Subject: Portable surface roughness tester

Hello,

We sell measuring equipment to machine shops. Their inspectors carry parts to a bench instrument to check the finish, and they want to do it at the machine. We need a battery-powered portable surface roughness tester that draws a stylus over the work and shows the results and the profile on a colour touch screen of at least 3 inches. We expect to sell 1,500 a year.

With the stylus out it should stay within 200 x 70 x 60 mm and 600 g. It should run 40 hours on a charge, from the Micro-USB B chargers our customers have.

It must trace five sampling lengths at the 2.5 mm cut-off, plus one before and one after, in 25 s or less. Profiles reach 0.25 mm from peak to valley. The stylus follows ISO 3274 (90° cone, 5 µm radius) and must never press harder than 4 mN. Readings should be within 10% of a reference specimen. The stylus must reach 12 mm into an 8 mm bore.

For carrying, the tip must sit inside the body's outline, at least 2 mm clear of the surface underneath, and survive a 5 N downward push there. Shop floors are dry but dusty.

The tracing unit must come off without tools, so that a spare can go in while it is calibrated. Without its pickup it may be 30 x 30 mm in section. Our fixture holds it from behind by two M3 screws 15 mm apart. Our height stands hold the whole tester from below by two M3 screws 33 mm apart.

Works cost should stay under 380 euros, with 70,000 euros for tooling. The maker is an instrument firm with machining, grinding, sheet metal and electronics assembly. Its suppliers offer castings, plastics and rubber moulding, extrusion, sintering, printing, springs, crystals and plating.

Regards,
Purchasing, measuring equipment

The designer's answer:

**What the trace asks for**

Seven lengths of 2.5 mm make a stroke of 17.5 mm. In 25 s that needs at least 0.7 mm/s, so I design for 1 mm/s. A profile of 0.25 mm spans ±0.125 mm about its middle; I plan ±0.16 mm measured, between stops 0.54 mm apart. The largest outside load on the pickup is the 5 N push on the stowed tip, which acts on a long lever. The measuring forces are a thousand times smaller, so the lever that senses them must not share that load path.

**A skid instead of a straight datum**

A pickup without a skid measures against its guide. The guide would then have to be straight to a fraction of a micrometre over 17.5 mm. Plain 3 mm shafts with 0.03 mm of play can't do that, and a lapped datum doesn't suit the cost aim. So the pickup rests on the work by a skid just ahead of the stylus, and the guide only has to pull it. The price is that the skid hides long waviness.

The skid is synthetic ruby with a 40 mm radius along the trace. Over feed marks 0.25 mm apart it sinks 0.25²/(8 × 40) = 0.0002 mm, which suits a 10% instrument. Over marks 1.3 mm apart, the widest that call for the 2.5 mm cut-off, it sinks 0.005 mm; what this does to the reading has to be tested on a coarse specimen. Across the trace its radius is 3 mm, less than the 4 mm radius of the smallest bore.

**Stacking display over drive**

The drive is 115 mm long and the pickup reaches 30.8 mm ahead of it. Put end to end with the 83 mm display, that makes 229 mm, over the limit. Side by side, 54.6 mm of display and 23 mm of drive make 77.6 mm, also too much. So the drive docks in a tunnel under the body, with the cell, main board and display above it. The stack comes to 52 mm.

Inside the drive the same question returns. Holder, motor (on edge) and slide side by side take 9.8 + 10 + 4.6 mm. With a 3.3 mm frame wall, two 1 mm case walls and end plates 0.5 mm proud on each side that is 30.7 mm before any clearance, over the 30 mm allowed. I put the feed screw and motor above the pickup instead, and the unit is 23 x 27 mm.

**Drawing the pickup at 1 mm/s**

A belt on a 10 mm pulley would turn at only 1.9 rpm, so it needs much more gearing. An M4 x 0.5 screw needs 120 rpm, within reach of a stock 200 rpm gear motor with encoder, and it holds its place unpowered. At 15 N mm and an efficiency of 0.2 it pulls 2π × 15 × 0.2/0.5 = 38 N. Friction should take about 3 N.

The screw runs in two ball bearings, one flanged for thrust. An Oldham coupling keeps thrust and misalignment off the motor. The brass nut pulls the slide through a cross pin, so the screw's run-out doesn't push the slide sideways.

The brass slide runs on one hardened shaft. A sprung acetal pad and a support plate grip a second, short shaft and stop the slide from turning.

**Pressing lightly, twice**

A leaf of 0.3 mm spring strip joins the pickup's holder to the slide. Its 5° set gives about 0.18 N at the skid, 102 mm away; the pickup's weight brings this to an estimated 0.3 N.

The stylus sits on a 1 mm aluminium tube, hung from a 0.05 mm beryllium copper leaf. A pin pivot with 0.01 mm of play would put that play into the reading. A coil spring compressed 0.8 mm at 0.0107 N/mm gives 8.5 mN on a 7.8 mm lever. At the tip, 28.6 mm from the pivot, that is 2.3 mN. The leaf and the spring's rate add about 0.6 mN when the tip rises 0.16 mm. A trim screw corrects for the lever's own weight.

On the lever's tail a ferrite core moves inside two coils, wired as a half bridge. The bobbin slides ±0.3 mm before bonding, so the bridge can be balanced. The skid rides on the peaks, so the middle of a 0.25 mm profile lies 0.125 mm below it, and the bridge is balanced with the tip held there. Balanced level with the skid, it would measure only the upper 0.16 mm. The core sits 0.125 × 25/28.6 = 0.11 mm lower on its stem for this, which leaves the bobbin its full travel each way.

**Stowing the tip**

Past the measuring stroke, a 15° ramp under the holder climbs a fixed plate. This lifts the holder 0.6 mm at 23 mm from its hinge, so the skid rises 0.6 × 102/23 = 2.7 mm. At 21 mm of travel the pickup's front is 0.7 mm behind the body's front edge.

A 5 N push down on the nose would then lever the holder's tail up and bend the leaf. A toe on the tail meets a stop on the slide within 0.2 mm and takes most of the force. The lift plate sees about 25 N, so it is hard spring steel.

**Docking without tools**

Two stainless hook pins under the tunnel's roof enter keyholes in the drive's case. The drive slides 5.5 mm rearward onto its ten-way connector, and a moulded acetal catch locks it. A button in the sole frees it.

**Processes for 1,500 a year**

- The two shells are PC-ABS mouldings with 2.4 mm walls. They carry the ribs, bosses and tunnel, which would take long to machine. They need draft and a seam that both halves can part along.
- The drive frame is milled from 6061. A die casting would take much of the tooling money and still need its bearing and shaft seats machined. Milling asks for pockets open to one side, with 3.1 mm corners.
- The case is an extruded 6063 sleeve, cut to length; only its ends, screw holes and keyholes with their lands are machined.
- The pickup's frame, nose, shoe and cap are turned or milled from 303 stainless, small enough that bar work is the natural route.
- Flat metal parts are laser-cut, except the two thinnest, the pad spring and the pivot leaf, which are stamped.
- Motor, bearings, display, cell, connectors, diamond stylus and screws are bought.

**Order of assembly**

The pickup is wired and balanced open, then covered. Slide and holder go into the frame, and the shafts are pushed in. Screw, coupling, motor and board follow, and the leads are soldered before the case slides on. The upper shell takes display, keys and main board; the lower takes catch, connector, hook pins and cell. The harness and then the cell are plugged in, and four screws close the body. Drive and pickup go in last.

**Check against the brief**

- Size: met, 178.3 x 61 x 52.3 mm over pickup and keys.
- Mass: met, about 500 g.
- Screen: met, 89 mm (3.5 inches) across the window's diagonal at its narrowest.
- Running time: to be tested; an estimated mean draw gives 11.1 Wh/0.22 W = 50 h.
- Charging: Micro-USB B, met.
- Stroke: met with the holder level, as the ramp then touches at 18.3 mm. If the skid hangs on its lower stop over a hollow, it touches at about 17.5 mm and the margin is gone. The ramp must become steeper: at 20° it would touch at about 18.3 mm even there.
- Trace time: met, 17.5 s.
- Profile height: to be tested. Balanced 0.125 mm below the skid, the bridge could measure down to 0.125 + 0.16 = 0.285 mm; the arm's stop ends the range at 0.27 mm, just past the 0.25 mm, and 0.16 - 0.125 = 0.035 mm is left above the skid. Built pickups must show that these margins outlast the setting of tip and arm and a slight tilt of the tester.
- Stylus shape: met, a bought 90°, 5 µm diamond.
- Stylus force: about 2.4 mN at the top of the measured range, 0.035 mm above the skid, and 3.3 mN at the arm's upper stop, before trimming; to be tested.
- Accuracy of 10%: to be tested.
- Bore: met. The shoe needs 6.4 mm of height, and the stylus stands 16.1 mm ahead of the tube's flare.
- Stowed tip: inside the outline, met. It is drawn about 2.3 mm clear with the stylus on its lower stop, but the 2 mm isn't shown yet: the 0.03 mm play of the pickup's plug can lower the tip by about 0.2 mm, and height errors at the lift plate grow more than fourfold at the tip. These tolerances have to be added up, and the lift raised if they use up the margin.
- 5 N push: to be tested.
- Tracing unit: met, 23 x 27 mm, released by a button.
- M3 screws at 15 and 33 mm: met.
- Cost and tooling: not costed. The skid, the stock motor, the milled frame and the extruded case serve them, but parts and moulds must still be priced against the 380 and 70,000 euros.

Weak spots remain. When the pickup is stowed, the drive's mouth is open around the thin nose tube, so dust can enter. For use on a dusty shop floor this stays open: the mouth needs a shutter or wiper, which isn't in the model yet, and a trial in dust before release. For carrying, the tester is sold in a bought hard case with 25 mm free ahead of the nose, as the pickup runs out up to 21 mm if a trace is started inside. The case is still to be chosen, and isn't in the model. The pickup's leads flex in a rolling loop whose life needs testing. Leads inside the drive are soldered, which makes repairs slower.

design.py (build123d, millimetres) builds the pieces and their assembly, and ends with product, the parts list, where each made piece names the folder of its shop programs. Its other words: bodies: what moves as one, the first standing still; joins: how the copies of a body hold; joints: a tree, each at 0 in the pose drawn; after: joints that move first; holds_by: the pair that keeps a setting, or hand, or load; lifted: off the floor for this move; stops: copies that meet at the end of a range; couples: gears, screws, belts and cables; followers: pushed along until they touch; springs: their two ends; order: each copy with the way it comes from, and how far; show: about six seconds of the product at work; comes_out: pulls right out; flexes: a piece that bends as the hinge; in_place: wound, tied or threaded where it sits; limbs: a latch, tab or flap that bends as part of its piece; yearly: how many are made in a year; spec: the ratings, loads, sizes and flows of such a product; drives: what moves each axis; tools: tool points with their payload; harnesses: wires and cables with their ends, holds and runs, cut to length. Part 1 of 4:

FILE: design.py
"""Portable surface roughness tester: display body, docked drive unit and plug-in inductive pickup."""
import functools
import itertools
import math

from build123d import *


# Display body: x from the nose, z from the work
LENGTH, HEIGHT = 158, 52
SOLE_Z = 2  # underside of the lower shell
WALL = 2.4  # both shells
DRAFT, RIB_DRAFT, REAR_LEAN = 1, 0.5, 4
TOP_HALF, BAND_HALF, SOLE_HALF = 30, 30.5, 26  # half widths at the top, under the seam and at the sole
NOSE_HALF, NOSE_TOP, SLOPE = 13.2, 23.8, 56  # flat of the nose, and the slope above it
FACET_Z, FACET_TURN, FACET_LEAN = 18.7, 21, 16
BROW_R, CREASE_R, COVE_R, EDGE_R, SOLE_R, NOTCH_R = 5, 2, 4, 1.2, 0.5, 0.4  # blends
SEAM = [(-8, 18.2), (6.5, 19.1), (35, 21.3), (57, 23.5), (80, 26.5), (102, 29.4), (120, 30.7), (140, 31), (166, 31)]
BAND_H, COVE_ANGLE = 2, 48  # upright band under the seam, and the cove that steps in from it
BRIDGE = [(-12.5, 17.5), (12.5, 17.5), (9.5, 21), (-9.5, 21)]  # the seam passes over the notch
NOTCH_W, NOTCH_TOP = 19.4, 18.2
LIP_X, LIP_T, LIP_H, LIP_PLAY = 14, 1, 1.5, 0.1  # lap of the shells
GRIP_X, GRIP_COUNT, GRIP_PITCH, GRIP_DEEP = 79, 30, 2, 0.4
FLUTE_R, FLUTE_PITCH, FLUTE_DEEP, FLUTE_END = 0.7, 2.7, 0.3, 155
FLUTE_STARTS = [146] * 7 + [145, 143, 140.5] + [138.5] * 9  # from the near side
WINDOW_X, WINDOW_L, WINDOW_W, WINDOW_BEVEL = 67, 74.5, 50.5, 12
BADGE_X, BADGE_L, BADGE_W, BADGE_T, BADGE_R, BADGE_SINK, BADGE_GAP = 25.7, 5.2, 30, 0.5, 0.5, 0.2, 0.2
KEY_X, KEY_PITCH, KEY_HOLE, KEY_W, KEY_R, KEY_PROUD = 124.1, 18, 15, 14.2, 1, 0.3
KEY_EDGE_R, KEY_HOLE_R, KEY_HOLE_BEVEL = 0.4, 1.3, 4
KEY_FLANGE, KEY_FLANGE_T, KEY_WALL, KEY_STEM_D = 16.6, 1, 1.6, 4  # underside of a key
KEY_PLAY = 0.4  # over its flange, so that the shell never holds a switch down
FOOT_X, FOOT_Y, FOOT_D = 152.5, 23.5, 4

# Inside the body
ROOM_X, ROOM_TOP = 20, 16  # the nose is open below
HOOD_T, HOOD_HALF = 1.5, 24.8  # hood of the nose room; a gutter parts it from the cove
INSIDE_R, ROOT_R, STEP_R = 1, 0.5, 0.3  # inside corners, the roots of ribs and bosses, and shallow steps
TUNNEL_HALF, TUNNEL_TOP, TUNNEL_R, DECK_R, TUNNEL_ROOT_R = 11.7, 27.3, 1.2, 2, 0.8  # bay of the drive
DECK_Z = TUNNEL_TOP + WALL
WORKS_INSET = WALL + 0.3  # tunnel and ribs keep clear of the upper shell
HATCH_X, HATCH_W, HATCH_Z = 118, 13, 10.5  # opening for catch and dock plug
CASE_SCREWS = [(22, -7, TUNNEL_TOP), (22, 7, TUNNEL_TOP), (146, -15.5, SOLE_Z), (146, 15.5, SOLE_Z)]  # x, y, mouth of the well
PILLAR_TOP, PILLAR_D, WELL_D, SEAT_T, SEAT_HOLE = 34, 8.6, 5.6, 2, 2.9  # pillars of the lower shell
POST_D, CASE_THREAD, INSERT_L = 7, 2.5, 5  # posts of the upper shell, with their inserts
INSERT_OVER = 1
MOUNT_THREAD, MOUNT_X, MOUNT_PITCH, MOUNT_BOSS_D, MOUNT_DEEP = 3, 134.5, 33, 8.4, 7  # ISO 261 M3 in the sole, for the height support
MOUNT_Z = 1  # their pads keep the support off the catch's button
BOSS_D, PILOT_D, BOSS_FLOOR, TAPPING_HOLE = 4.6, 1.8, 1.6, 2.5  # bosses and clearance holes for tapping screws
RIB_T, RIB_XS, PILLAR_TIE_Z = 1.2, (42, 65, 88, 111), 20  # ribs of the lower shell
BRACE_XS, BRACE_Z, TIE_Z = (22, 113, 135, 146), 46.5, 37  # ribs of the upper shell
CRADLE_H, FENCE_H, CELL_STOP_H, CELL_STOP_W = 0.4, 3.5, 2, 12  # cradle of the cell
CELL_X, CELL_L, CELL_W, CELL_T, CELL_BOARD_L = 37, 57, 50, 8, 4.5  # size 805060
TAPE_L, TAPE_W, TAPE_T = 19, 22, 0.5  # pads under the cell
CELL_Z = DECK_Z + TAPE_T
CELL_LEAD_Z = CELL_Z + CELL_T / 2
DISPLAY_X, DISPLAY_L, DISPLAY_W, DISPLAY_T = 68.7, 83, 54.6, 3.4  # 3.5 inch module
BEZEL_T, DISPLAY_PLAY = 1.8, 0.15  # rim over the display, and the pocket that locates it
GASKET_T, GASKET_FITTED, GASKET_RIM, GASKET_R = 0.5, 0.32, 2.1, 0.5  # seals the window against dust
CUSHION_T, CUSHION_FITTED, CUSHION_L, CUSHION_W, CUSHION_RIM, FOAM_R = 1.6, 1.1, 80, 50, 3.5, 2  # presses the display on its gasket, with about the same area
RIBBON_W, RIBBON_T, RIBBON_R = 20.5, 0.2, 0.8  # 40 ways at 0.5
RIBBON_NECK = 15  # its fold lies beside the shield can
RIBBON_FOLD = [(0, 0.6), (1.5, 0.6), (1.5, -2.3), (-14.5, -2.3), (-14.5, -4.1), (-10, -4.1), (-7, -3), (-1, -3)]  # slack to plug it in with the board lifted
DISPLAY_Z = HEIGHT - BEZEL_T - GASKET_FITTED - DISPLAY_T
DISPLAY_END = DISPLAY_X + DISPLAY_L / 2
TRAY_T, TRAY_W, TRAY_EAR = 1, 52, 7  # steel tray under the display
TRAY_Z = DISPLAY_Z - CUSHION_FITTED - TRAY_T
TRAY_SCREWS = [(24.3, -22.5), (24.3, 22.5), (113, -15.5), (113, 15.5)]  # in its ears
USB_X, USB_L, USB_W, USB_H = 154.7, 5, 7.5, 2.5  # Micro-USB B receptacle
USB_LIP, USB_LIP_L, USB_LIP_W, USB_LIP_H, USB_OVERHANG = 0.25, 0.6, 5.4, 1, 0.7  # its flared lips stand clear of the board's edge
BOARD_X, BOARD_W, BOARD_T, BOARD_TOP = (18, USB_X - USB_OVERHANG), 53, 1.6, 42  # main board
BOARD_Z = BOARD_TOP - BOARD_T
BOARD_SCREWS = [(x, s * y) for x, y in ((22, 15), (113, 23), (146, 8)) for s in (-1, 1)]  # they hang it under the top
TACT_W, TACT_BODY_H, TACT_H, TACT_BUTTON_D, KEY_TRAVEL = 6, 3.5, 5, 3.5, 0.25  # tactile switches
KEY_Z = BOARD_TOP + TACT_H
USB_GAP, USB_WALL, USB_GRIP = 1, 1.4, (12, 9)  # port, and room for the plug's grip
USB_Z = BOARD_TOP + USB_H / 2
ZIF_X, ZIF_L, ZIF_W, ZIF_H = 113.5, 4.5, 25, 2  # socket of the display's ribbon
CAN_X, CAN_Y, CAN_L, CAN_W, CAN_H, CAN_T, CAN_CORNER = 92, -16.5, 34, 17, 2, 0.3, 1  # shield over the analogue stage
CELL_HEADER_X, CELL_HEADER_Y, PH_PITCH = 122.5, -9, 2  # JST PH, three ways, side entry
PH_BODY, PH_ROOM = ((-6.25, 1.35), 7.9, (0, -4.8)), ((-6.25, -1.4), 6.9, (-0.5, -4.3))  # header, and the room of its plug: limits on x, width, limits on z
HARNESS_X, ZH_PITCH, DOCK_WAYS = 136, 1.5, 10  # JST ZH, top entry
ZH_BODY, ZH_ROOM = ((-1.3, 2.2), 16.5, (0, -4.5)), ((-0.8, 1.7), 15.3, (-1.6, -4.5))  # its header, and the room of its plug
CELL_LEAD_YS = [CELL_HEADER_Y + k * PH_PITCH for k in (-1, 0, 1)]
HARNESS_YS = [((DOCK_WAYS - 1) / 2 - k) * ZH_PITCH for k in range(DOCK_WAYS)]
LEAD_FORK_X, LEAD_FORK_Y, LEAD_FORK_W, LEAD_FORK_H, LEAD_FORK_GAP = 106.5, 8.5, 6, 10, 2.7  # a slotted rib on the deck grips the cell's leads, and the main board shuts it

# Drive unit: u runs along x from the front of its frame
DRIVE_X, DRIVE_L, DRIVE_W, DRIVE_H = 10.5, 115, 23, 27
PLATE_T, CASE_STEP, CASE_WALL, CASE_R, FRAME_PLAY = 3, 0.5, 1, 1.5, 0.2  # end plates and case
CASE_ROOF, CASE_END_GAP = 1.4, 0.15  # its top wall has stock for the keyholes' lands; its ends stay clear of the plates
FRAME_X, FRAME_L = DRIVE_X + PLATE_T, DRIVE_L - 2 * PLATE_T
CASE_INSET = CASE_STEP + CASE_WALL
FRAME_HALF, FRAME_Z = DRIVE_W / 2 - CASE_INSET - FRAME_PLAY, (CASE_INSET + 2 * FRAME_PLAY, DRIVE_H - CASE_INSET)
CASE_W, CASE_TOP = DRIVE_W - 2 * CASE_STEP, FRAME_Z[1] + CASE_ROOF
CASE_OUTSIDE, CASE_INSIDE = (CASE_W, (CASE_STEP, CASE_TOP), CASE_R), (CASE_W - 2 * CASE_WALL, (CASE_INSET, FRAME_Z[1]), CASE_R - CASE_WALL)  # width, limits on z, corner
ROOF_SCREWS, ROOF_HOLE, ROOF_THREAD = [(10, 7.2), (103.5, 4.8)], 2.6, 4.4  # u and y: they draw the case's top wall down on the frame, and centre it
END_WALL, MID_WALL, MID_Z = 4.5, (37, 44), 14.8  # cross walls of the frame
AISLE_HALF, SPINE_Y, SPINE_Z = 5.1, 6.5, 4.3  # the pickup's aisle, and the frame's side wall
BAY_R, MOTOR_BAY_U, LIFT_SEAT_U, FRAME_EDGE = 3.1, 55.5, 50, 0.4  # its pockets and long edges
END_SCREW_Y, END_SCREW_ZS, END_SCREW_D, END_HOLE, END_SINK = 7.6, (4, 23), 2, 2.2, 4.48  # screws of the end plates
PICKUP_Z = 8  # axis of barrel and guide shafts
MOUTH_R, MOUTH_DROP, MOUTH_RISE, MOUTH_EDGE = 5.1, 0.6, 2, 0.5  # opening of the front plate
STAND_PITCH, STAND_Z, STAND_HOLE = 15, 12.5, 3.4  # two ISO 261 M3 in the rear end take the undocked drive on a stand
SHAFT_D, SHAFT_Y, SHAFT_PLAY, SECOND_U, POST_U = 3, 7.4, 0.03, 69, 72.5  # guide shafts
FEED_Z, FEED_D, FEED_PITCH, FEED_END_U = 20, 4, 0.5, 49  # ISO 261 M4 x 0.5
BEARING_BORE, BEARING_D, BEARING_W, BALL_CIRCLE, BALL_D, WAVE_H = 3, 7, 3, 5, 1.2, 0.8  # bearing 683
RIM_D, RIM_T = 8.1, 0.8  # flange of bearing F683, which takes the thrust
THRUST_U = MID_WALL[0] - RIM_T
JOURNAL_PLAY, FEED_FLOAT = 0.005, 0.15  # slip fit in the bearings; past the wave washer's force the screw's tip bears on the front plate
FEED_COLLAR_L, FEED_RELIEF_L, FEED_RELIEF_D = 0.6, 1.1, 3.3  # front end of the thread
THREAD_U = WAVE_H + BEARING_W + FEED_COLLAR_L + FEED_RELIEF_L
NUT_D, NUT_L, NUT_EDGE = 8, 8, 0.3  # feed nut
COUPLING_U, COUPLING_D, COUPLING_L, SET_SCREW_D = 45, 8, 12, 2  # Oldham coupling: it slides along and across, so the motor takes neither thrust nor offset
HUB_L, DOG_W, DOG_H, DOG_PLAY = 4, 2, 1.5, 0.04  # its two hubs, and their dogs
DISC_GAP, DISC_BORE = 0.25, 3.5  # its disc floats between them
HUB_US, DISC_T = (COUPLING_U, COUPLING_U + COUPLING_L), COUPLING_L - 2 * (HUB_L + DISC_GAP)
BRACKET_U, BRACKET_T, BRACKET_WEB, BRACKET_SCREW_Z, HEAD_SINK, HEAD_ROOM = 59, 4, 1.6, 3.4, 1.7, 3.5  # motor bracket
BRACKET_H, BRACKET_SEAT = 2 * (FEED_Z - MID_Z), 4.02  # it stands on a milled ledge of the frame, and a reamed seat centres the motor's boss
MOTOR_U = BRACKET_U + BRACKET_T
MOTOR_W, MOTOR_H, MOTOR_GEARS, MOTOR_CAN, MOTOR_BACK = 12, 10, 9, 15, 32  # size N20 with encoder
MOTOR_SHAFT_D, MOTOR_FLAT, MOTOR_SHAFT_L, MOTOR_BOSS_D, MOTOR_HOLES = 3, 1, 10, 4, 9  # its output end
TRACE, OVERRUN, PARKED = 17.5, 0.7, 21  # measuring stroke; hard stops ahead of it and behind
SLIDE_U = END_WALL + OVERRUN
ARM_U, SLIDE_W, SLIDE_Z, SLIDE_LUG, SLIDE_WINDOW, WINDOW_R = 73.5, 4.6, (-5.8, 6.3), 8, 4.4, 1.6  # slide, which runs on two lugs
SLIDE_L = ARM_U + SLIDE_LUG - SLIDE_U
TOWER_L, TOWER_TOP = MID_WALL[0] - PARKED - SLIDE_U, 14.5  # it reaches up to the feed nut
LINK_PIN_D, LINK_PIN_L, LINK_PIN_Y, LINK_PLAY = 2.5, 6, -2.2, 0.03  # ties the nut to the slide, and lets it follow the screw's run-out
SWITCH_PIN_D, SWITCH_PIN_L, SWITCH_PIN_U, SWITCH_PIN_Y, SWITCH_PIN_Z = 1.2, 8, 70.5, -8.2, 2.4  # works the end switches
LEAF_T, LEAF_W, LEAF_WAIST, LEAF_FREE = 0.3, 7.6, 4, 8  # skid spring
LEAF_SET = 5  # degrees by which the free skid spring points further down: 0.3 N at the skid with the pickup's weight
ARM_Z, ARM_Y = (LEAF_T - (SHAFT_D - SHAFT_PLAY) / 2, SHAFT_D / 2 + 1), 4  # side arm of the slide, from the shafts' level
UNDER_SCREWS = [(2, -2), (2, 2)]  # from the arm's front edge
OVER_SCREWS = [(6, -3), (6, 0.6)]  # screws of the pad spring
SUPPORT_T, PAD_D, PAD_STUD_D, PAD_HOLE, PAD_HEAD_D, PAD_HEAD_T, PAD_SPRING_W = 1, 4, 1.55, 1.6, 2.4, 0.4, 4  # plate and pad that grip the second shaft
PAD_SPRING_T, PAD_SET = 0.2, 2.5  # pad spring, and the degrees by which it points further down when free: 2.7 N on the second shaft
CLAMP_T, CLAMP_EDGE = 0.5, 1.9  # clamps of the leaf springs
BUSH_D, BUSH_BORE, BUSH_L, BUSH_SEAT = 2.2, 1.35, 4, 2  # three soft bushes grip the pickup's leads, each squeezed in a seat: on holder, slide and frame
LEAD_CLAMP_T, CLAMP_ARM_W, EYE_L, EYE_WRAP = 0.3, 4, 3, 285  # lead clamp: its arm reaches forward to an eye that is curled round the second bush
EYE_Y, EYE_Z = -3.7, 13.4  # the moving end of the rolling loop, beside the slide's flank and over the pad screws
PAD_H = ARM_Z[1] - (SHAFT_D - SHAFT_PLAY) / 2
PAD_ROOT, PAD_STEP = OVER_SCREWS[1][1] + CLAMP_EDGE, 0.5  # the arm steps down at the clamp's edge, and leaves the pad spring free
HOLDER_L, HOLDER_H, HOLDER_CORNER, HOLDER_BORE_L = 32.5, 8.6, 0.3, 14  # holder of the pickup
HOLDER_W = 9.8  # in the aisle it rolls 3.5 degrees at most, which the skid spring bears
HOLDER_U = ARM_U - LEAF_FREE - HOLDER_L
FUNNEL_D, FUNNEL_L, FENCE_DROP, FENCE_PLAY = 7.4, 1.2, 0.5, 0.04  # its mouth, and the lips that keep the skid spring in line
LEDGE_U, LEDGE_Y, LEDGE_GAP = (HOLDER_U + 1, HOLDER_U + 5), 1, 0.35  # on the slide: it holds the empty holder in line with the pickup
LEDGE_Z = (SLIDE_Z[0], -HOLDER_H / 2 - LEDGE_GAP)
HOLDER_TAIL, TAIL_TOP, SOCKET_SEAT, LEAD_BORE, LEAD_WINDOW_X, LEAD_WINDOW_W = 22, 2.5, 5.6, 4.2, (15.5, 21.5), 5.2  # its tail and lead way
CLIP_L, CLIP_Y, CLIP_Z, CLIP_MOUTH = 2.5, 1.2, TAIL_TOP + BUSH_SEAT / 2, 1.6  # the wall behind the window is a clip for the first bush
TOE_L, TOE_Z, STOP_GAP, STOP_L = 2.5, (-0.8, 0.8), 0.2, 7.5  # a push on the parked nose lifts the tail's toe against a stop on the slide, which spares the skid spring
HOLDER_SCREWS, HOLDER_INSERT_L = (25.5, 30), 3  # they hold it on the skid spring, in brass inserts
RAMP_X, RAMP_L, RAMP_ANGLE = 13.5, 4, 15  # lifts the pickup as it parks
LIFT_U, LIFT_L, LIFT_T, LIFT_SCREWS, LIFT_YS = 67, 4, 0.8, (57, 62.5), (-4.5, 5.4)  # plate that the ramp climbs; it springs under a push on the parked nose
STRIP_U, STRIP_Z, STRIP_Y, STRIP_T = (39.5, 104.3), (15, 25.2), -6.3, 0.8  # drive board
STRIP_SCREWS = [(42.2, 23), (102.2, 23)]  # u and z
LEAD_PAD, LEAD_PITCH, STAGGER_PITCH, STAGGER = (2, 0.8), 1.27, 0.75, 2.8  # solder pads on the board's outer face, in one row or in two
SOCKET_PADS_AT, SIGNAL_PADS_AT, MOTOR_PADS_AT, PICKUP_PADS_AT = (82, 21.9), (88.5, 21), (62.5, 21.6), (99.6, 16.8)  # u and z of their four groups, clear of the switch pin's way
REAR_NOTCH, MOTOR_NOTCH = ((93.5, 99.8), 21.5), ((71, 76.5), 22.6)  # the leads are laid through notches in its top edge: limits on u, and floor
DUCT_U, DUCT_Z, DUCT_DEEP = (69.5, 98), (MID_Z - BUSH_SEAT / 2, 22.6), 1.7  # duct of the pickup's leads in the frame's back, from its turn to its hole; the case covers it
DUCT_HOLE, GROMMET_BORE, GROMMET_L, GROMMET_PROUD = 4, 3, 2, 0.3  # a grommet lines that hole, and stands out over both its edges
ANCHOR_U, ANCHOR_DEEP = 72, 2.4  # its mouth is the seat of the third bush, the fixed end of the rolling loop
LUG_U, LUG_DIP = 100.2, 1.2  # rear seat of the drive board; its top edge makes way for a hook pin's head
SWITCH_L, SWITCH_W, SWITCH_H, SWITCH_Z = 4.2, 3.6, 2.2, 17.4  # end switches
PLUNGER_D, PLUNGER_L, PLUNGER_OUT, PLUNGER_TRAVEL = 1.2, 3.5, 1, 0.8  # their plungers
PLUNGER_PRESSED = 0.55  # with the slide on a hard stop
DOCK_Z, DOCK_THREAD, DOCK_PITCH, DOCK_NOSE_D, DOCK_NOSE_L, DOCK_CIRCLE = 17.5, 8, 0.75, 6, 4.5, 3.6  # dock connector
DOCK_ROUND = (1, 2, 5, 3, 6, 8, 9, 10, 7, 4)  # its ways in turn: the coils' lie opposite the motor's, between quiet ones
DOCK_KEY_W, DOCK_KEY_H, DOCK_MOUTH, DOCK_PLAY, DOCK_GAP = 1, 0.5, 0.7, 0.1, 0.3  # its key, lead-in and play, and the gap between its flanges
SOCKET_FLANGE_D, SOCKET_FLANGE_T, SOCKET_FLATS, SOCKET_HOLE_R, SOCKET_THREAD_L = 10, 1, 7, 2.2, 6  # the socket lies flush in the rear plate, on two flats
PLUG_FLANGE, PLUG_SHOULDER, PLUG_FLOAT, PLUG_THREAD_L = 11, (10, 8.2), 0.5, 6  # the plug floats on an oblong shoulder, and can't turn
PANEL_NUT_T, CUPS_D, CUPS_L = 2, 5, 2  # nuts and solder cups of both
DOCK_X, DOCK_T, DOCK_W, DOCK_FOOT_Z, DOCK_FOOT_L = 129, 1, 20, 8.6, 12  # bracket of the dock plug
DOCK_TOP, SOCKET_ROOM, NUT_ROOM, NUT_ROOM_DEEP = 25, 8.5, 12, 2.3  # its height, and room in the frame for the socket and its nut
DOCK_HOLE = [size + 2 * PLUG_FLOAT for size in PLUG_SHOULDER]
DOCK_SCREWS = [(137, -6.6), (137, 6.6)]  # in its foot
DOCK_SLIDE, HOOK_XS, KEYHOLE_W, KEYHOLE_D, KEYHOLE_SPARE = 5.5, (31, 107), 3.3, 6.2, 0.5  # keyhole mount of the drive
KEYHOLES = [(x - FRAME_X - KEYHOLE_SPARE, x - FRAME_X + DOCK_SLIDE) for x in HOOK_XS]  # u of the narrow and the round end
LAND_T, LAND_PLAY, LAND_SKIM, LAND_OVER_W, LAND_UNDER_W = 1, 0.08, 0.2, 8, 6  # round each keyhole both faces are milled from one zero, to +-0.02
LAND_Z = (FRAME_Z[1] + LAND_SKIM, FRAME_Z[1] + LAND_SKIM + LAND_T)
HOOK_NECK_D, HOOK_NECK_L, HOOK_HEAD_D, HOOK_HEAD_T, HOOK_COLLAR_D = 3.2, LAND_T + LAND_PLAY, 5, 0.8, 7.5  # hook pins
HOOK_THREAD, HOOK_THREAD_L, HOOK_RUN_OUT, HOOK_POINT = 2, 7, 1.2, 0.25  # their thread, ISO 261 M2
HOOK_SLOT_W, HOOK_SLOT_DEEP, HOOK_HOLE, HOOK_WASHER_D, HOOK_WASHER_T = 0.5, 0.45, 2.2, 5, 0.3  # driver's slot; ISO 7089 M2 under the nut
CATCH_X, CATCH_W, CATCH_T, CATCH_PLAY = 146, 7, 1.6, 0.4  # spring arm on the floor, 2.6 N a millimetre at its tooth
CATCH_Z = SOLE_Z + WALL
CATCH_HEEL, CATCH_ROOT, CATCH_STOUT, CATCH_WELL_D, CATCH_WELL_DEEP = 4, 2.5, 2.4, 4.6, 0.9  # its heel, and the well of its screw
RELEASE_X, RELEASE_PROUD = (126.2, 133), 0.8  # its button in the sole lets the drive go at 7 N
TOOTH_DEEP, TOOTH_TIP, TOOTH_L, TOOTH_PRELOAD = 0.8, 0.2, 2.35, 0.3  # the free tooth lies so much deeper, and wedges the drive on its stop
TOOTH_FACE, TOOTH_LEAD = 10, 30  # degrees: its face locks, and its lead-in doesn't
LATCH_W, LATCH_Z, LATCH_R = 9.6, (6.2, 10.6), 1.1  # its window in the rear plate
TOOTH_ROOM, TOOTH_ROOM_Z = 3, (4.6, LATCH_Z[1])  # pocket of the frame behind it
CATCH_REACH, CATCH_PIVOT = CATCH_X - FRAME_X - FRAME_L, (CATCH_X + CATCH_ROOT - RELEASE_X[1]) / 2  # from its screw to its tooth, and to the middle of its arm

# Pickup: sizes from the front of the barrel, on its axis
BARREL_X, BARREL_D = 1.5, 9.5
BARREL_L, BARREL_BORE, GLUE_GAP = 45, 8.7, 0.04  # cover of the pickup
TUBE_D, TUBE_Z, TUBE_L, FLARE_L, FLARE_R, FLARE_D = 2.8, -3.1, 16.7, 2.5, 2.75, 9.2
TUBE_BORE, SPIGOT_D, SPIGOT_BORE, SPIGOT_L, NOSE_PLUG_L = 1.8, 2.3, 1.6, 3.5, 4.5  # inside of the nose
TONGUE_X = 2.5  # from here the plug has two flats, which key it in the frame's fork
SEAM_EDGE = 0.15  # chamfers at the seams of nose and cover, and of tube and shoe
SIGHT_D, SIGHT_AT = 1.8, (1, 1)
SHOE_D, SHOE_L, KEEL_W, KEEL_L, KEEL_HEEL, KEEL_CLEAR = 3, 4.6, 1.8, 3.5, 0.6, 0.25
KEEL_R = 1.25  # the cutter's radius between tube and keel
SHOE_X = -TUBE_L - SHOE_L
CAP_D, CAP_T = 2.9, 0.5
CAP_PLUG_L = 1  # in the shoe
SHOE_WINDOW_X, SHOE_WINDOW_L, SHOE_WINDOW_W, SHOE_WINDOW_R = 2.9, 2, 1.2, 0.5
SKID_W, SKID_H, SKID_R, SKID_EDGE, SKID_PROUD = 1, 2.8, 40, 0.15, 0.3
SKID_L = 2.1  # along the trace, in a slot of the keel
SKID_CROSS_R = 3  # across the trace: it bears on its crown through 6 degrees of roll each way
SKID_X = SHOE_X + SKID_L / 2 - SKID_PROUD
STYLUS_X, STYLUS_D, STYLUS_HOLE, STYLUS_RANGE = -18.6, 0.38, 1.2, 0.16  # diamond stylus
STYLUS_MIDDLE = 0.125  # the middle of its range lies so far below the skid, halfway down the deepest profile
STYLUS_HEAD_D, STYLUS_HEAD_T = 0.7, 0.15  # its head seats on the arm and sets the tip's height
LEVER_D, LEVER_WALL, LEVER_X = 1, 0.2, (-19.6, 36.4)  # stylus arm
TRIM_X, TRIM_D, TRIM_HOLE = 2.2, 2.5, 2.7
TRIM_L, TRIM_DEEP, TRIM_CORE = 2.5, 3.2, 2.05  # screw that sets the measuring force
TRIM_Z = BARREL_D / 2 - 0.05
FORCE_SPRING_D, FORCE_WIRE, FORCE_COILS, FORCE_FREE = 1.7, 0.1, 20, 5.6
FORCE_Z = TUBE_Z + LEVER_D / 2
FORCE_L = TRIM_Z - TRIM_L - FORCE_Z
ROCKER_X, ROCKER_L, ROCKER_W, ROCKER_KEEL, ROCKER_THREAD = 5, 4, 4.2, 0.9, 3.2  # hangs the arm on the pivot leaf
ROCKER_PIN_X, ROCKER_PIN_D, ROCKER_PIN_L = 5.6, 0.38, 2  # locates the arm in it, with the stylus upright and at its distance
CROSS_HOLE = 0.4  # for stylus and pin; the arm's two are drilled in one jig
FLAT_Z, FLAT_END, FORK_W, FORK_R, LEAD_WAY_D = 1.2, 43, 5, 1.6, 4  # pickup frame
SOLDER_X = (38.5, FLAT_END)  # window through it, in which the coils' leads are soldered to the pins from above and below
CHANNEL_W, CHANNEL_TOP = 3, -1.8  # way of the stylus arm; behind the bobbin it is cut through for the leads
PIVOT_T, PIVOT_W, PIVOT_FREE, PIVOT_HOLE = 0.05, 3.2, 2, 1.7  # pivot leaf
PIVOT_Z, PIVOT_SEAT_W = 0.8, PIVOT_W + 0.02  # grooves in frame and rocker keep it in line, and keep its clamps from turning
PIVOT_X = ROCKER_X + ROCKER_L + PIVOT_FREE / 2
PIVOT_L, PIVOT_SCREW_X = 2 * ROCKER_L + PIVOT_FREE, (ROCKER_L + PIVOT_FREE) / 2
COIL_X, BOBBIN_Z, BOBBIN_D, BOBBIN_HUB_D, BOBBIN_BORE, CHEEK_T, COIL_D, COIL_H = 35, -1.7, 5, 3, 2, 0.6, 4.6, 1.5  # half bridge
BOBBIN_SET = 0.3  # it slides so far each way, and is bonded where the bridge is balanced with the tip held STYLUS_MIDDLE below the skid
CHEEK_NOTCH_W, CHEEK_NOTCH_X = 1, 1.6  # for the coils' inner ends
COIL_TURNS, COIL_WIRE = 400, 0.045  # 53 ohms a coil
BOBBIN_H = 3 * CHEEK_T + 2 * COIL_H
CORE_D, CORE_L, STEM_D, STEM_HUB = 1.2, 2.4, 1.8, 0.85  # ferrite core and its stem
CORE_Z = BOBBIN_Z + (BOBBIN_H - CORE_L) / 2 - STYLUS_MIDDLE * (COIL_X - PIVOT_X) / (PIVOT_X - STYLUS_X)  # centred in the coils with the tip in the middle of its range
SLEEVE_D, SLEEVE_PLAY, SLEEVE_L, SLEEVE_BORE, PLUG_INSERT_L, SOCKET_NOSE_D = 6, 0.03, 10, 5, 4, 4.85  # the pickup's plug
SLEEVE_END = BARREL_L + SLEEVE_L - 0.2  # the shoulder seats before the sleeve's end
GUIDE_PIN_X, GUIDE_PIN_D, GUIDE_PIN_L, GUIDE_PIN_TIP, GUIDE_SLOT_W = 6.5, 1, 3, 1.3, 1.05  # pins the socket in the holder, and keys the plug with the stylus downward
CONTACT_PIN_D, CONTACT_PIN_L, CONTACT_D, CONTACT_L = 0.5, 13, 1, 11  # its pins and their contacts
PLUG_PIN_X = BARREL_L - 4.5  # the sleeve meets the guide pin before the pins meet their contacts
CONTACTS = [(-1.35, 0.3), (-0.8, -1.15), (1.35, 0.3), (0.8, -1.15)]  # upper coil, lower coil, their middle, and the barrel's ground
TIGHT, MOULDED_PRESS = 0.01, 0.1  # interference in reamed seats, and in moulded seats
BREAK, CHAMFER, PIN_EDGE = 0.1, 0.2, 0.1  # a broken edge; a chamfered one; the chamfer of a pin, in diameters
LEAD_IN = 0.4  # length of the chamfer on what enters a bore
BLANK_R, PANEL_R = 0.5, 1  # corners of small sheet pieces, and of tray and main board
BOND = 0.05  # a drilled hole is so much larger than what is bonded in it

COARSE = {1.6: 0.35, 2: 0.4, 2.5: 0.45, 3: 0.5}  # ISO 261 pitches
FINE, FINE_CLEAR, FINE_DEEP = 1.6, 1.8, 4  # M1.6, its clearance hole and the depth of its blind threads
STANDING = (Align.CENTER, Align.CENTER, Align.MIN)
HANGING = (Align.CENTER, Align.CENTER, Align.MAX)
CUT = Mode.SUBTRACT


def tan(degrees):
    return math.tan(math.radians(degrees))


def both(half):
    return -half, half


def block(x, y, z, mode=Mode.ADD):
    """A box between two limits on each axis."""
    with Locations((sum(x) / 2, sum(y) / 2, sum(z) / 2)):
        Box(abs(x[1] - x[0]), abs(y[1] - y[0]), abs(z[1] - z[0]), mode=mode)


def rod(d, start, way, length, mode=Mode.ADD):
    with Locations(Plane(start, z_dir=way)):
        Cylinder(d / 2, length, align=STANDING, mode=mode)


def bore(d, start, way, depth):
    rod(d, start, way, depth, CUT)


def drilled(d, start, way, depth):
    """A blind hole that ends in the drill's point."""
    bore(d, start, way, depth)
    with Locations(Plane(start, z_dir=way).offset(depth)):
        Cone(d / 2, 0, d / 2 / tan(59), align=STANDING, mode=CUT)


def tapped(d, start, way, depth):
    """A blind thread, drilled two pitches deeper."""
    bore(d, start, way, depth)
    drilled(d - COARSE[d], start, way, depth + 2 * COARSE[d])


def outline(plane, points):
    with BuildSketch(plane) as sketch:
        with BuildLine():
            Polyline(*points, close=True)
        make_face()
    return sketch.sketch


def turned(points, axis=Axis.X, mode=Mode.ADD):
    """Revolves (length, radius) points about x, or (radius, height) points about z."""
    revolve(outline(Plane.XZ, points), axis, mode=mode)


def drafted(x, y, z, taper, radius=0, mode=Mode.ADD):
    """A block that has its sizes at z[0] and narrows by the taper toward z[1]."""
    with BuildPart(mode=Mode.PRIVATE) as prism:
        block(x, y, z)
        if radius:
            fillet(prism.edges().filter_by(Axis.Z), radius)
        if taper:
            draft(prism.faces().filter_by(Axis.Z, reverse=True), Plane((0, 0, z[0]), z_dir=(0, 0, z[1] - z[0])), taper)
    add(prism.part, mode=mode)


def post(d, x, y, z, taper=-RIB_DRAFT, mode=Mode.ADD):
    """A drafted round boss or cored hole that has its diameter at z[0]."""
    high = abs(z[1] - z[0])
    with Locations(Plane((x, y, z[0]), z_dir=(0, 0, z[1] - z[0]))):
        Cone(d / 2, d / 2 - high * tan(taper), high, align=STANDING, mode=mode)


def around(middle, size):
    return middle - size / 2, middle + size / 2


# Display body

def faceted(faces, inset):
    """What lies behind all of these faces (point, outward direction) and their mirror images."""
    with BuildPart() as form:
        block((-10, LENGTH + 10), both(BAND_HALF + 10), (-10, HEIGHT + 10))
        for (x, y, z), (a, b, c) in faces:
            for side in (1, -1) if b else (1,):
                split(bisect_by=Plane((x, side * y, z), z_dir=(a, side * b, c)).offset(-inset), keep=Keep.BOTTOM)
    return form.part


def creases(form):
    """The edges between the flat faces of the nose."""
    nose = [face for face in form.faces().filter_by(GeomType.PLANE) if face.normal_at().X < -0.5]
    return [edge for a, b in itertools.combinations(nose, 2) for edge in a.edges() if edge in b.edges()]


@functools.cache
def upper_form(inset):
    """The upper shell as a solid, with all its faces but the bottom moved in by the inset."""
    facet = (-1, tan(FACET_TURN), tan(FACET_LEAN) / math.cos(math.radians(FACET_TURN)))
    with BuildPart() as form:
        add(faceted([((0, 0, HEIGHT), (0, 0, 1)),
                     ((0, 0, ROOM_TOP - 1.5 * inset), (0, 0, -1)),
                     ((0, TOP_HALF, HEIGHT), (0, 1, tan(DRAFT))),
                     ((LENGTH, 0, SEAM[-1][1]), (1, 0, tan(REAR_LEAN))),
                     ((0, 0, FACET_Z), (-1, 0, tan(DRAFT))),
                     ((0, 0, NOSE_TOP), (-tan(SLOPE), 0, 1)),
                     ((0, NOSE_HALF, FACET_Z), facet)], inset))
        fillet(form.faces().sort_by(Axis.Z)[-1].edges().sort_by(Axis.X)[0], BROW_R - inset)
        fillet(creases(form), CREASE_R)
        if inset in (0, WALL):
            near, *_, far = form.faces().sort_by(Axis.Y)
            rear, bottom = form.faces().sort_by(Axis.X)[-1], form.faces().sort_by(Axis.Z)[0]
            fillet(near.edges() + far.edges() + rear.edges() - bottom.edges(), INSIDE_R if inset else EDGE_R)
    return form.part


def seam_curve(lift=0):
    return Edge.make_spline([Vector(x, 0, z + lift) for x, z in SEAM])


def seam_z(x):
    return next(z0 + (z1 - z0) * (x - x0) / (x1 - x0) for (x0, z0), (x1, z1) in zip(SEAM, SEAM[1:]) if x <= x1)


def seam_face(lift, to):
    """The side view between the seam, raised by lift, and the height to."""
    curve = seam_curve(lift)
    a, b = curve @ 0, curve @ 1
    corners = [b, Vector(b.X, 0, to), Vector(a.X, 0, to), a]
    return Face(Wire([curve, *(Edge.make_line(p, q) for p, q in zip(corners, corners[1:]))]))


@functools.cache
def under_seam(lift=0):
    with BuildPart() as room:
        extrude(seam_face(lift, -10), BAND_HALF + 10, both=True)
        if not lift:
            extrude(outline(Plane.YZ, BRIDGE), WALL + 1, both=True)
    return room.part


@functools.cache
def cove(inset):
    """What the lower shell's far side leaves free under its band."""
    reach = 8
    with BuildPart() as room:
        start = Pos(0, BAND_HALF + 1, tan(COVE_ANGLE)) * seam_face(inset / math.cos(math.radians(COVE_ANGLE)) - BAND_H, -10)
        extrude(start, reach / math.cos(math.radians(COVE_ANGLE)), dir=(0, -1, -tan(COVE_ANGLE)))
        split(bisect_by=Plane((0, SOLE_HALF - inset, SOLE_Z), z_dir=(0, 1, -tan(DRAFT))))
    return room.part


@functools.cache
def lower_form(inset):
    """The lower shell as a solid that runs on above the seam, with all its faces moved in by the inset."""
    with BuildPart() as form:
        add(faceted([((0, 0, SOLE_Z), (0, 0, -1)),
                     ((0, BAND_HALF, 0), (0, 1, 0)),
                     ((LENGTH, 0, SEAM[-1][1]), (1, 0, -tan(REAR_LEAN))),
                     ((0, 0, FACET_Z), (-1, 0, -tan(DRAFT))),
                     ((0, NOSE_HALF, FACET_Z), (-1, tan(FACET_TURN), -tan(DRAFT)))], inset))
        fillet(creases(form), CREASE_R)
        add(cove(inset), mode=CUT)
        add(cove(inset).mirror(Plane.XZ), mode=CUT)
        if inset in (0, WALL):
            curves = form.edges().filter_by(GeomType.BSPLINE).filter_by(lambda edge: edge.length > LENGTH / 2)
            fillet(curves.sort_by(Axis.Z)[:2], COVE_R + inset)
            ends = [f for f in form.faces().filter_by(GeomType.PLANE) if abs(f.normal_at().X) > 0.9]
            fillet([e for f in ends for e in f.edges() if abs(e.center().Y) > SOLE_HALF - inset], EDGE_R)
            fillet(form.faces().sort_by(Axis.Z)[0].edges(), INSIDE_R if inset else SOLE_R)
    return form.part


def lip_ring(outer, inner, low, high):
    """The lap of the two shells along the sides and the rear."""
    with BuildPart() as ring:
        block((LIP_X, LENGTH - WALL + outer), both(BAND_HALF - WALL + outer), (0, HEIGHT))
        add(under_seam(high), mode=Mode.INTERSECT)
        fillet(ring.edges() - ring.faces().sort_by(Axis.Z)[0].edges() - ring.faces().sort_by(Axis.X)[0].edges(), ROOT_R)
        block((0, LENGTH - WALL + inner), both(BAND_HALF - WALL + inner), (0, HEIGHT), CUT)
        add(under_seam(low), mode=CUT)
    return ring.part


def usb_port(reach):
    with BuildPart() as port:
        for x, wide, high in ((USB_X - 1, USB_W + USB_GAP, USB_H + USB_GAP), (USB_X + USB_WALL, *USB_GRIP)):
            with BuildSketch(Plane.YZ.offset(x)):
                with Locations((0, USB_Z)):
                    RectangleRounded(wide, high, INSIDE_R)
            extrude(amount=reach, taper=-DRAFT)
        fillet(port.faces().filter_by(Axis.X).sort_by(Axis.X)[1].outer_wire().edges(), STEP_R)
    return port.part


def rib(start, end, z):
    """A drafted rib between two places in plan, from its tip at z[0] to its root at z[1]."""
    (x0, y0), (x1, y1) = start, end
    drafted(around(x0, RIB_T) if x0 == x1 else (x0, x1), around(y0, RIB_T) if y0 == y1 else (y0, y1), z, -RIB_DRAFT)


def flute(length):
    """What a round-bottomed groove takes away, along x from the origin."""
    with BuildPart() as groove:
        with BuildSketch():
            SlotOverall(length, 2 * FLUTE_R, align=(Align.MIN, Align.CENTER))
            split(bisect_by=Plane.XZ)
        revolve(axis=Axis.X)
    return groove.part


def top_grooves():
    return [Pos(x, (k - len(FLUTE_STARTS) // 2) * FLUTE_PITCH, HEIGHT + FLUTE_R - FLUTE_DEEP) * flute(FLUTE_END - x) for k, x in enumerate(FLUTE_STARTS)]


def display_pocket():
    with BuildPart() as pocket:
        drafted(around(DISPLAY_X, DISPLAY_L + 2 * DISPLAY_PLAY), both(DISPLAY_W / 2 + DISPLAY_PLAY), (HEIGHT - BEZEL_T, HEIGHT - WALL - INSIDE_R), -DRAFT)
        fillet(pocket.faces().sort_by(Axis.Z)[-1].edges(), STEP_R)
    return pocket.part


def upper_works():
    """Posts and bosses under the top, with the ribs that tie them to each other and to the walls."""
    with BuildPart() as works:
        for x in BRACE_XS:
            rib((x, -BAND_HALF), (x, BAND_HALF), (BRACE_Z, HEIGHT))
        for x, y, _ in CASE_SCREWS:
            post(POST_D, x, y, (PILLAR_TOP, HEIGHT))
            rib((x, y), (0 if x < LENGTH / 2 else LENGTH, y), (TIE_Z, HEIGHT))
        for places, z in ((TRAY_SCREWS, TRAY_Z + TRAY_T), (BOARD_SCREWS, BOARD_TOP)):
            for x, y in places:
                post(BOSS_D, x, y, (z, HEIGHT))
        add(upper_form(WALL / 2), mode=Mode.INTERSECT)
    return works.part


def make_upper_shell():
    ceiling = HEIGHT - WALL
    with BuildPart() as shell:
        add(upper_form(0))
        add(upper_form(WALL), mode=CUT)
        add(upper_works())
        fillet(shell.edges(Select.NEW), ROOT_R)
        add(under_seam(), mode=CUT)
        add(lip_ring(LIP_T + LIP_PLAY, -1, -1, LIP_H + 2 * LIP_PLAY), mode=CUT)
        for x, y, _ in CASE_SCREWS:
            post(CASE_THREAD + INSERT_OVER, x, y, (PILLAR_TOP, HEIGHT - BADGE_SINK - BOSS_FLOOR), RIB_DRAFT, CUT)
        for places, z in ((TRAY_SCREWS, TRAY_Z + TRAY_T), (BOARD_SCREWS, BOARD_TOP)):
            for x, y in places:
                post(PILOT_D, x, y, (z, HEIGHT - BOSS_FLOOR), RIB_DRAFT, CUT)
        drafted(around(WINDOW_X, WINDOW_L), both(WINDOW_W / 2), (HEIGHT, ceiling), WINDOW_BEVEL, mode=CUT)
        add(display_pocket(), mode=CUT)
        drafted(around(BADGE_X, BADGE_L + 2 * BADGE_GAP), both(BADGE_W / 2 + BADGE_GAP), (HEIGHT, HEIGHT - BADGE_SINK), 0, BADGE_R + BADGE_GAP, CUT)
        for k in (-1, 0, 1):
            drafted(around(KEY_X, KEY_HOLE), around(k * KEY_PITCH, KEY_HOLE), (HEIGHT, ceiling), KEY_HOLE_BEVEL, KEY_HOLE_R, CUT)
        add(top_grooves(), mode=CUT)
        add(usb_port(2 * WALL), mode=CUT)
    return shell.part


def tunnel():
    """The outside of the drive's tunnel; its top is the deck."""
    with BuildPart() as hump:
        drafted((-2 * WALL, DRIVE_X + DRIVE_L + WALL), both(TUNNEL_HALF + WALL), (DECK_Z, SOLE_Z), -DRAFT, DECK_R + 1)
        fillet(hump.faces().sort_by(Axis.Z)[-1].edges(), DECK_R)
        add(lower_form(WALL / 2), mode=Mode.INTERSECT)
    return hump.part


def lower_works():
    """Hood of the nose room, ribs, pillars and bosses, as they stand on the floor."""
    with BuildPart() as works:
        drafted((-2 * WALL, ROOM_X + HOOD_T), both(HOOD_HALF), (ROOM_TOP + HOOD_T, SOLE_Z), -DRAFT, DECK_R + 1)
        fillet(works.faces().sort_by(Axis.Z)[-1].edges(), DECK_R)
        for x in RIB_XS:
            rib((x, -BAND_HALF), (x, BAND_HALF), (DECK_Z + FENCE_H if x < CELL_X + CELL_L else PILLAR_TIE_Z, SOLE_Z))
        for x, y, z in CASE_SCREWS:
            post(PILLAR_D, x, y, (PILLAR_TOP, z))
        for x, y, z in CASE_SCREWS[2:]:
            for wall in ((LENGTH, y), (x, math.copysign(BAND_HALF, y))):
                rib((x, y), wall, (PILLAR_TIE_Z, z))
        for x, y in DOCK_SCREWS:
            post(BOSS_D, x, y, (DOCK_FOOT_Z, SOLE_Z))
        for y in both(MOUNT_PITCH / 2):
            post(MOUNT_BOSS_D, MOUNT_X, y, (MOUNT_Z + MOUNT_DEEP + BOSS_FLOOR, SOLE_Z))
        add(lower_form(WALL / 2), mode=Mode.INTERSECT)
    return works.part

def grip_grooves():
    """They lean with the wall, and run out through the sole."""
    grooves = []
    for k in range(GRIP_COUNT):
        x = GRIP_X + k * GRIP_PITCH
        top = seam_z(x) - BAND_H - (BAND_HALF - SOLE_HALF) * tan(COVE_ANGLE)
        groove = Plane((x, SOLE_HALF + FLUTE_R - GRIP_DEEP, 0), x_dir=(0, tan(DRAFT), 1), z_dir=(0, 1, -tan(DRAFT))) * flute(top)
        grooves += [groove, groove.mirror(Plane.XZ)]
    return grooves


def hatch():
    with BuildPart() as opening:
        drafted((HATCH_X, DOCK_X + WALL), both(HATCH_W / 2), (HATCH_Z, DECK_Z + 1), -DRAFT, INSIDE_R)
        drafted((HATCH_X + WALL, RELEASE_X[1] + 2 * CATCH_PLAY), both(CATCH_W / 2 + CATCH_PLAY), (SOLE_Z, HATCH_Z), -DRAFT, INSIDE_R)  # for the catch's button
    return opening.part


def drive_room():
    """The tunnel and the nose room, which are open below."""
    rear, side = DRIVE_X + DRIVE_L, SOLE_HALF - WALL
    corner = WALL + (side - NOSE_HALF) * tan(FACET_TURN)
    with BuildPart() as bay:
        drafted((WALL + (TUNNEL_TOP - SOLE_Z) * tan(DRAFT), rear), both(TUNNEL_HALF), (TUNNEL_TOP, SOLE_Z), -DRAFT)
        fillet(bay.edges().filter_by(Axis.X).group_by(Axis.Z)[-1], TUNNEL_R)
    with BuildPart() as room:
        half = [(WALL, NOSE_HALF), (corner, side), (ROOM_X, side)]
        extrude(outline(Plane.XY.offset(SOLE_Z), [(x, -y) for x, y in half] + half[::-1]), ROOM_TOP - SOLE_Z, taper=DRAFT)
        fillet(room.edges() - room.faces().sort_by(Axis.Z)[0].edges(), INSIDE_R)
        add(bay.part)
    return room.part


def notch():
    spread = NOTCH_TOP * tan(RIB_DRAFT)
    with BuildPart() as opening:
        half = [(NOTCH_W / 2 + spread, 0), (NOTCH_W / 2, NOTCH_TOP)]
        extrude(outline(Plane.YZ, half + [(-y, z) for y, z in reversed(half)]), 2 * WALL, both=True)
        fillet(opening.edges().filter_by(Axis.X).group_by(Axis.Z)[-1], NOTCH_R)
    return opening.part


def lead_fork():
    """Its slot is round below, at the level of the cell's leads, and has a chamfered mouth."""
    top, (near, far), r = DECK_Z + LEAD_FORK_H, around(LEAD_FORK_Y, LEAD_FORK_W), LEAD_FORK_GAP / 2
    deep = top - CELL_LEAD_Z
    side = [(r, 0), (r + deep * tan(RIB_DRAFT), deep - LEAD_IN), (r + LEAD_IN, deep)]
    with BuildPart() as fork:
        rib((LEAD_FORK_X, near), (LEAD_FORK_X, far), (top, DECK_Z - ROOT_R))
        with BuildSketch(Plane((LEAD_FORK_X, LEAD_FORK_Y, CELL_LEAD_Z), x_dir=(0, 1, 0), z_dir=(1, 0, 0))):
            with BuildLine():
                Polyline(*side, *[(-y, z) for y, z in reversed(side)])
                ThreePointArc((-r, 0), (0, -r), (r, 0))
            make_face()
        extrude(amount=RIB_T, both=True, mode=CUT)
    return fork.part


def make_lower_shell():
    with BuildPart() as shell:
        add(lower_form(0))
        add(lower_form(WALL), mode=CUT)
        add(tunnel())
        fillet(shell.edges(Select.NEW), TUNNEL_ROOT_R)
        add(lower_works())
        fillet(shell.edges(Select.NEW), ROOT_R)
        drafted((CELL_X, CELL_X + CELL_L), both(CELL_W / 2 + 0.5), (DECK_Z + CRADLE_H, HEIGHT), -DRAFT, mode=CUT)  # cradle of the cell
        add(under_seam() + lip_ring(LIP_T, -1, -1, LIP_H) + upper_form(WORKS_INSET), mode=Mode.INTERSECT)
        for x in (CELL_X - RIB_T, CELL_X + CELL_L + RIB_T):
            rib((x, -CELL_STOP_W / 2), (x, CELL_STOP_W / 2), (DECK_Z + CELL_STOP_H, DECK_Z - ROOT_R))
            fillet(shell.edges(Select.NEW), ROOT_R)
        add(lead_fork())
        fillet(shell.edges(Select.NEW), STEP_R)
        add(drive_room(), mode=CUT)
        add(notch(), mode=CUT)
        fillet(shell.edges(Select.NEW).filter_by_position(Axis.X, -1, SOLE_R), NOTCH_R)
        add(hatch(), mode=CUT)
        for x, y, z in CASE_SCREWS:
            post(WELL_D, x, y, (PILLAR_TOP - SEAT_T, z), mode=CUT)
            bore(SEAT_HOLE, (x, y, PILLAR_TOP), (0, 0, -1), SEAT_T)
        for x, y in DOCK_SCREWS:
            post(PILOT_D, x, y, (DOCK_FOOT_Z, SOLE_Z + BOSS_FLOOR), RIB_DRAFT, CUT)
        for x in HOOK_XS:
            bore(HOOK_HOLE, (x, 0, TUNNEL_TOP), (0, 0, 1), WALL)
        for y in both(MOUNT_PITCH / 2):
            post(MOUNT_BOSS_D, MOUNT_X, y, (SOLE_Z, MOUNT_Z), REAR_LEAN)
            post(MOUNT_THREAD + INSERT_OVER, MOUNT_X, y, (MOUNT_Z, MOUNT_Z + MOUNT_DEEP), RIB_DRAFT, CUT)
        post(CATCH_WELL_D, CATCH_X, 0, (SOLE_Z + CATCH_WELL_DEEP, SOLE_Z), mode=CUT)
        bore(HOOK_HOLE, (CATCH_X, 0, SOLE_Z), (0, 0, 1), WALL)
        add(grip_grooves(), mode=CUT)
    return shell.part


def make_badge():
    with BuildPart() as badge:
        drafted(both(BADGE_L / 2), both(BADGE_W / 2), (0, BADGE_T), 0, BADGE_R)
    return badge.part


def make_key():
    top, flange = HEIGHT + KEY_PROUD - KEY_Z, HEIGHT - WALL - KEY_PLAY - KEY_Z
    with BuildPart() as key:
        drafted(both(KEY_W / 2), both(KEY_W / 2), (flange, top), DRAFT, KEY_R)
        fillet(key.faces().sort_by(Axis.Z)[-1].edges(), KEY_EDGE_R)
        drafted(both(KEY_FLANGE / 2), both(KEY_FLANGE / 2), (flange - KEY_FLANGE_T, flange), 0, KEY_R)
        drafted(both(KEY_W / 2 - KEY_WALL), both(KEY_W / 2 - KEY_WALL), (flange - KEY_FLANGE_T, top - KEY_WALL), DRAFT, KEY_R, CUT)
        post(KEY_STEM_D, 0, 0, (0, top - KEY_WALL), -2 * DRAFT)
    return key.part


def make_foot():
    with BuildPart() as foot:
        Cone(FOOT_D / 2 - 0.3, FOOT_D / 2, SOLE_Z, align=HANGING)
    return foot.part


def make_display():
    with BuildPart() as display:
        Box(DISPLAY_L, DISPLAY_W, DISPLAY_T, align=STANDING)
    return display.part


def make_ribbon():
    """Its origin lies at the display's rear lower edge."""
    mouth, drop = ZIF_X - DISPLAY_END, BOARD_TOP + ZIF_H / 2 - DISPLAY_Z
    with BuildPart() as ribbon:
        with BuildSketch(Plane.XZ):
            with BuildLine():
                FilletPolyline(*RIBBON_FOLD, *[(x, drop) for x in around(mouth, ZIF_L)], radius=RIBBON_R)
            trace(line_width=RIBBON_T)
        extrude(amount=RIBBON_W / 2, both=True)
        for side in (-1, 1):
            block((-DISPLAY_L, -RIBBON_T), (side * RIBBON_NECK / 2, side * RIBBON_W), (0, -HEIGHT), CUT)
    return ribbon.part


def make_gasket():
    with BuildPart() as gasket:
        with BuildSketch():
            RectangleRounded(DISPLAY_L, DISPLAY_W, GASKET_R)
            with Locations((WINDOW_X - DISPLAY_X, 0)):
                RectangleRounded(WINDOW_L, DISPLAY_W - 2 * GASKET_RIM, GASKET_R, mode=CUT)
        extrude(amount=GASKET_T)
    return gasket.part


def make_cushion():
    with BuildPart() as cushion:
        with BuildSketch():
            RectangleRounded(CUSHION_L, CUSHION_W, FOAM_R)
            RectangleRounded(CUSHION_L - 2 * CUSHION_RIM, CUSHION_W - 2 * CUSHION_RIM, FOAM_R, mode=CUT)
        extrude(amount=CUSHION_T)
    return cushion.part


def make_display_tray():
    with BuildPart() as tray:
        with BuildSketch() as blank:
            Rectangle(DISPLAY_L - 1, TRAY_W)
            with Locations(*[(x - DISPLAY_X - math.copysign(1, x - DISPLAY_X), y) for x, y in TRAY_SCREWS]):
                Rectangle(TRAY_EAR + 1.6, TRAY_EAR)
            fillet(blank.vertices(), PANEL_R)
            with Locations(*[(x - DISPLAY_X, y) for x, y in TRAY_SCREWS]):
                Circle(TAPPING_HOLE / 2, mode=CUT)
        extrude(amount=TRAY_T)
    return tray.part


def make_main_board():
    """Its origin lies in the middle of the front edge."""
    length, notch = BOARD_X[1] - BOARD_X[0], POST_D / 2 + 1.2
    (front_x, front_y, _), (rear_x, rear_y, _) = CASE_SCREWS[1], CASE_SCREWS[3]
    with BuildPart() as board:
        with BuildSketch() as blank:
            Rectangle(length, BOARD_W, align=(Align.MIN, Align.CENTER))
            Rectangle(2 * (front_x + notch - BOARD_X[0]), 2 * (front_y + notch), mode=CUT)
            with Locations((length, -BOARD_W / 2), (length, BOARD_W / 2)):
                Rectangle(2 * (BOARD_X[1] - rear_x + notch), BOARD_W - 2 * (rear_y - notch), mode=CUT)
            fillet(blank.vertices(), PANEL_R)
            with Locations(*[(x - BOARD_X[0], y) for x, y in BOARD_SCREWS]):
                Circle(TAPPING_HOLE / 2, mode=CUT)
        extrude(amount=BOARD_T)
    return board.part


def make_key_switch():
    with BuildPart() as switch:
        Box(TACT_W, TACT_W, TACT_BODY_H, align=STANDING)
        bore(TACT_BUTTON_D + 0.2, (0, 0, TACT_BODY_H), (0, 0, -1), 0.8 + KEY_TRAVEL)
        with GridLocations(TACT_W + 1, 4.5, 2, 2):
            Box(2, 0.7, 0.3, align=STANDING)  # terminals
    return switch.part


def make_key_button():
    with BuildPart() as button:
        rod(TACT_BUTTON_D, (0, 0, TACT_H), (0, 0, -1), TACT_H - TACT_BODY_H + 0.8)
        chamfer(button.faces().sort_by(Axis.Z)[-1].edges(), 0.15)
    return button.part
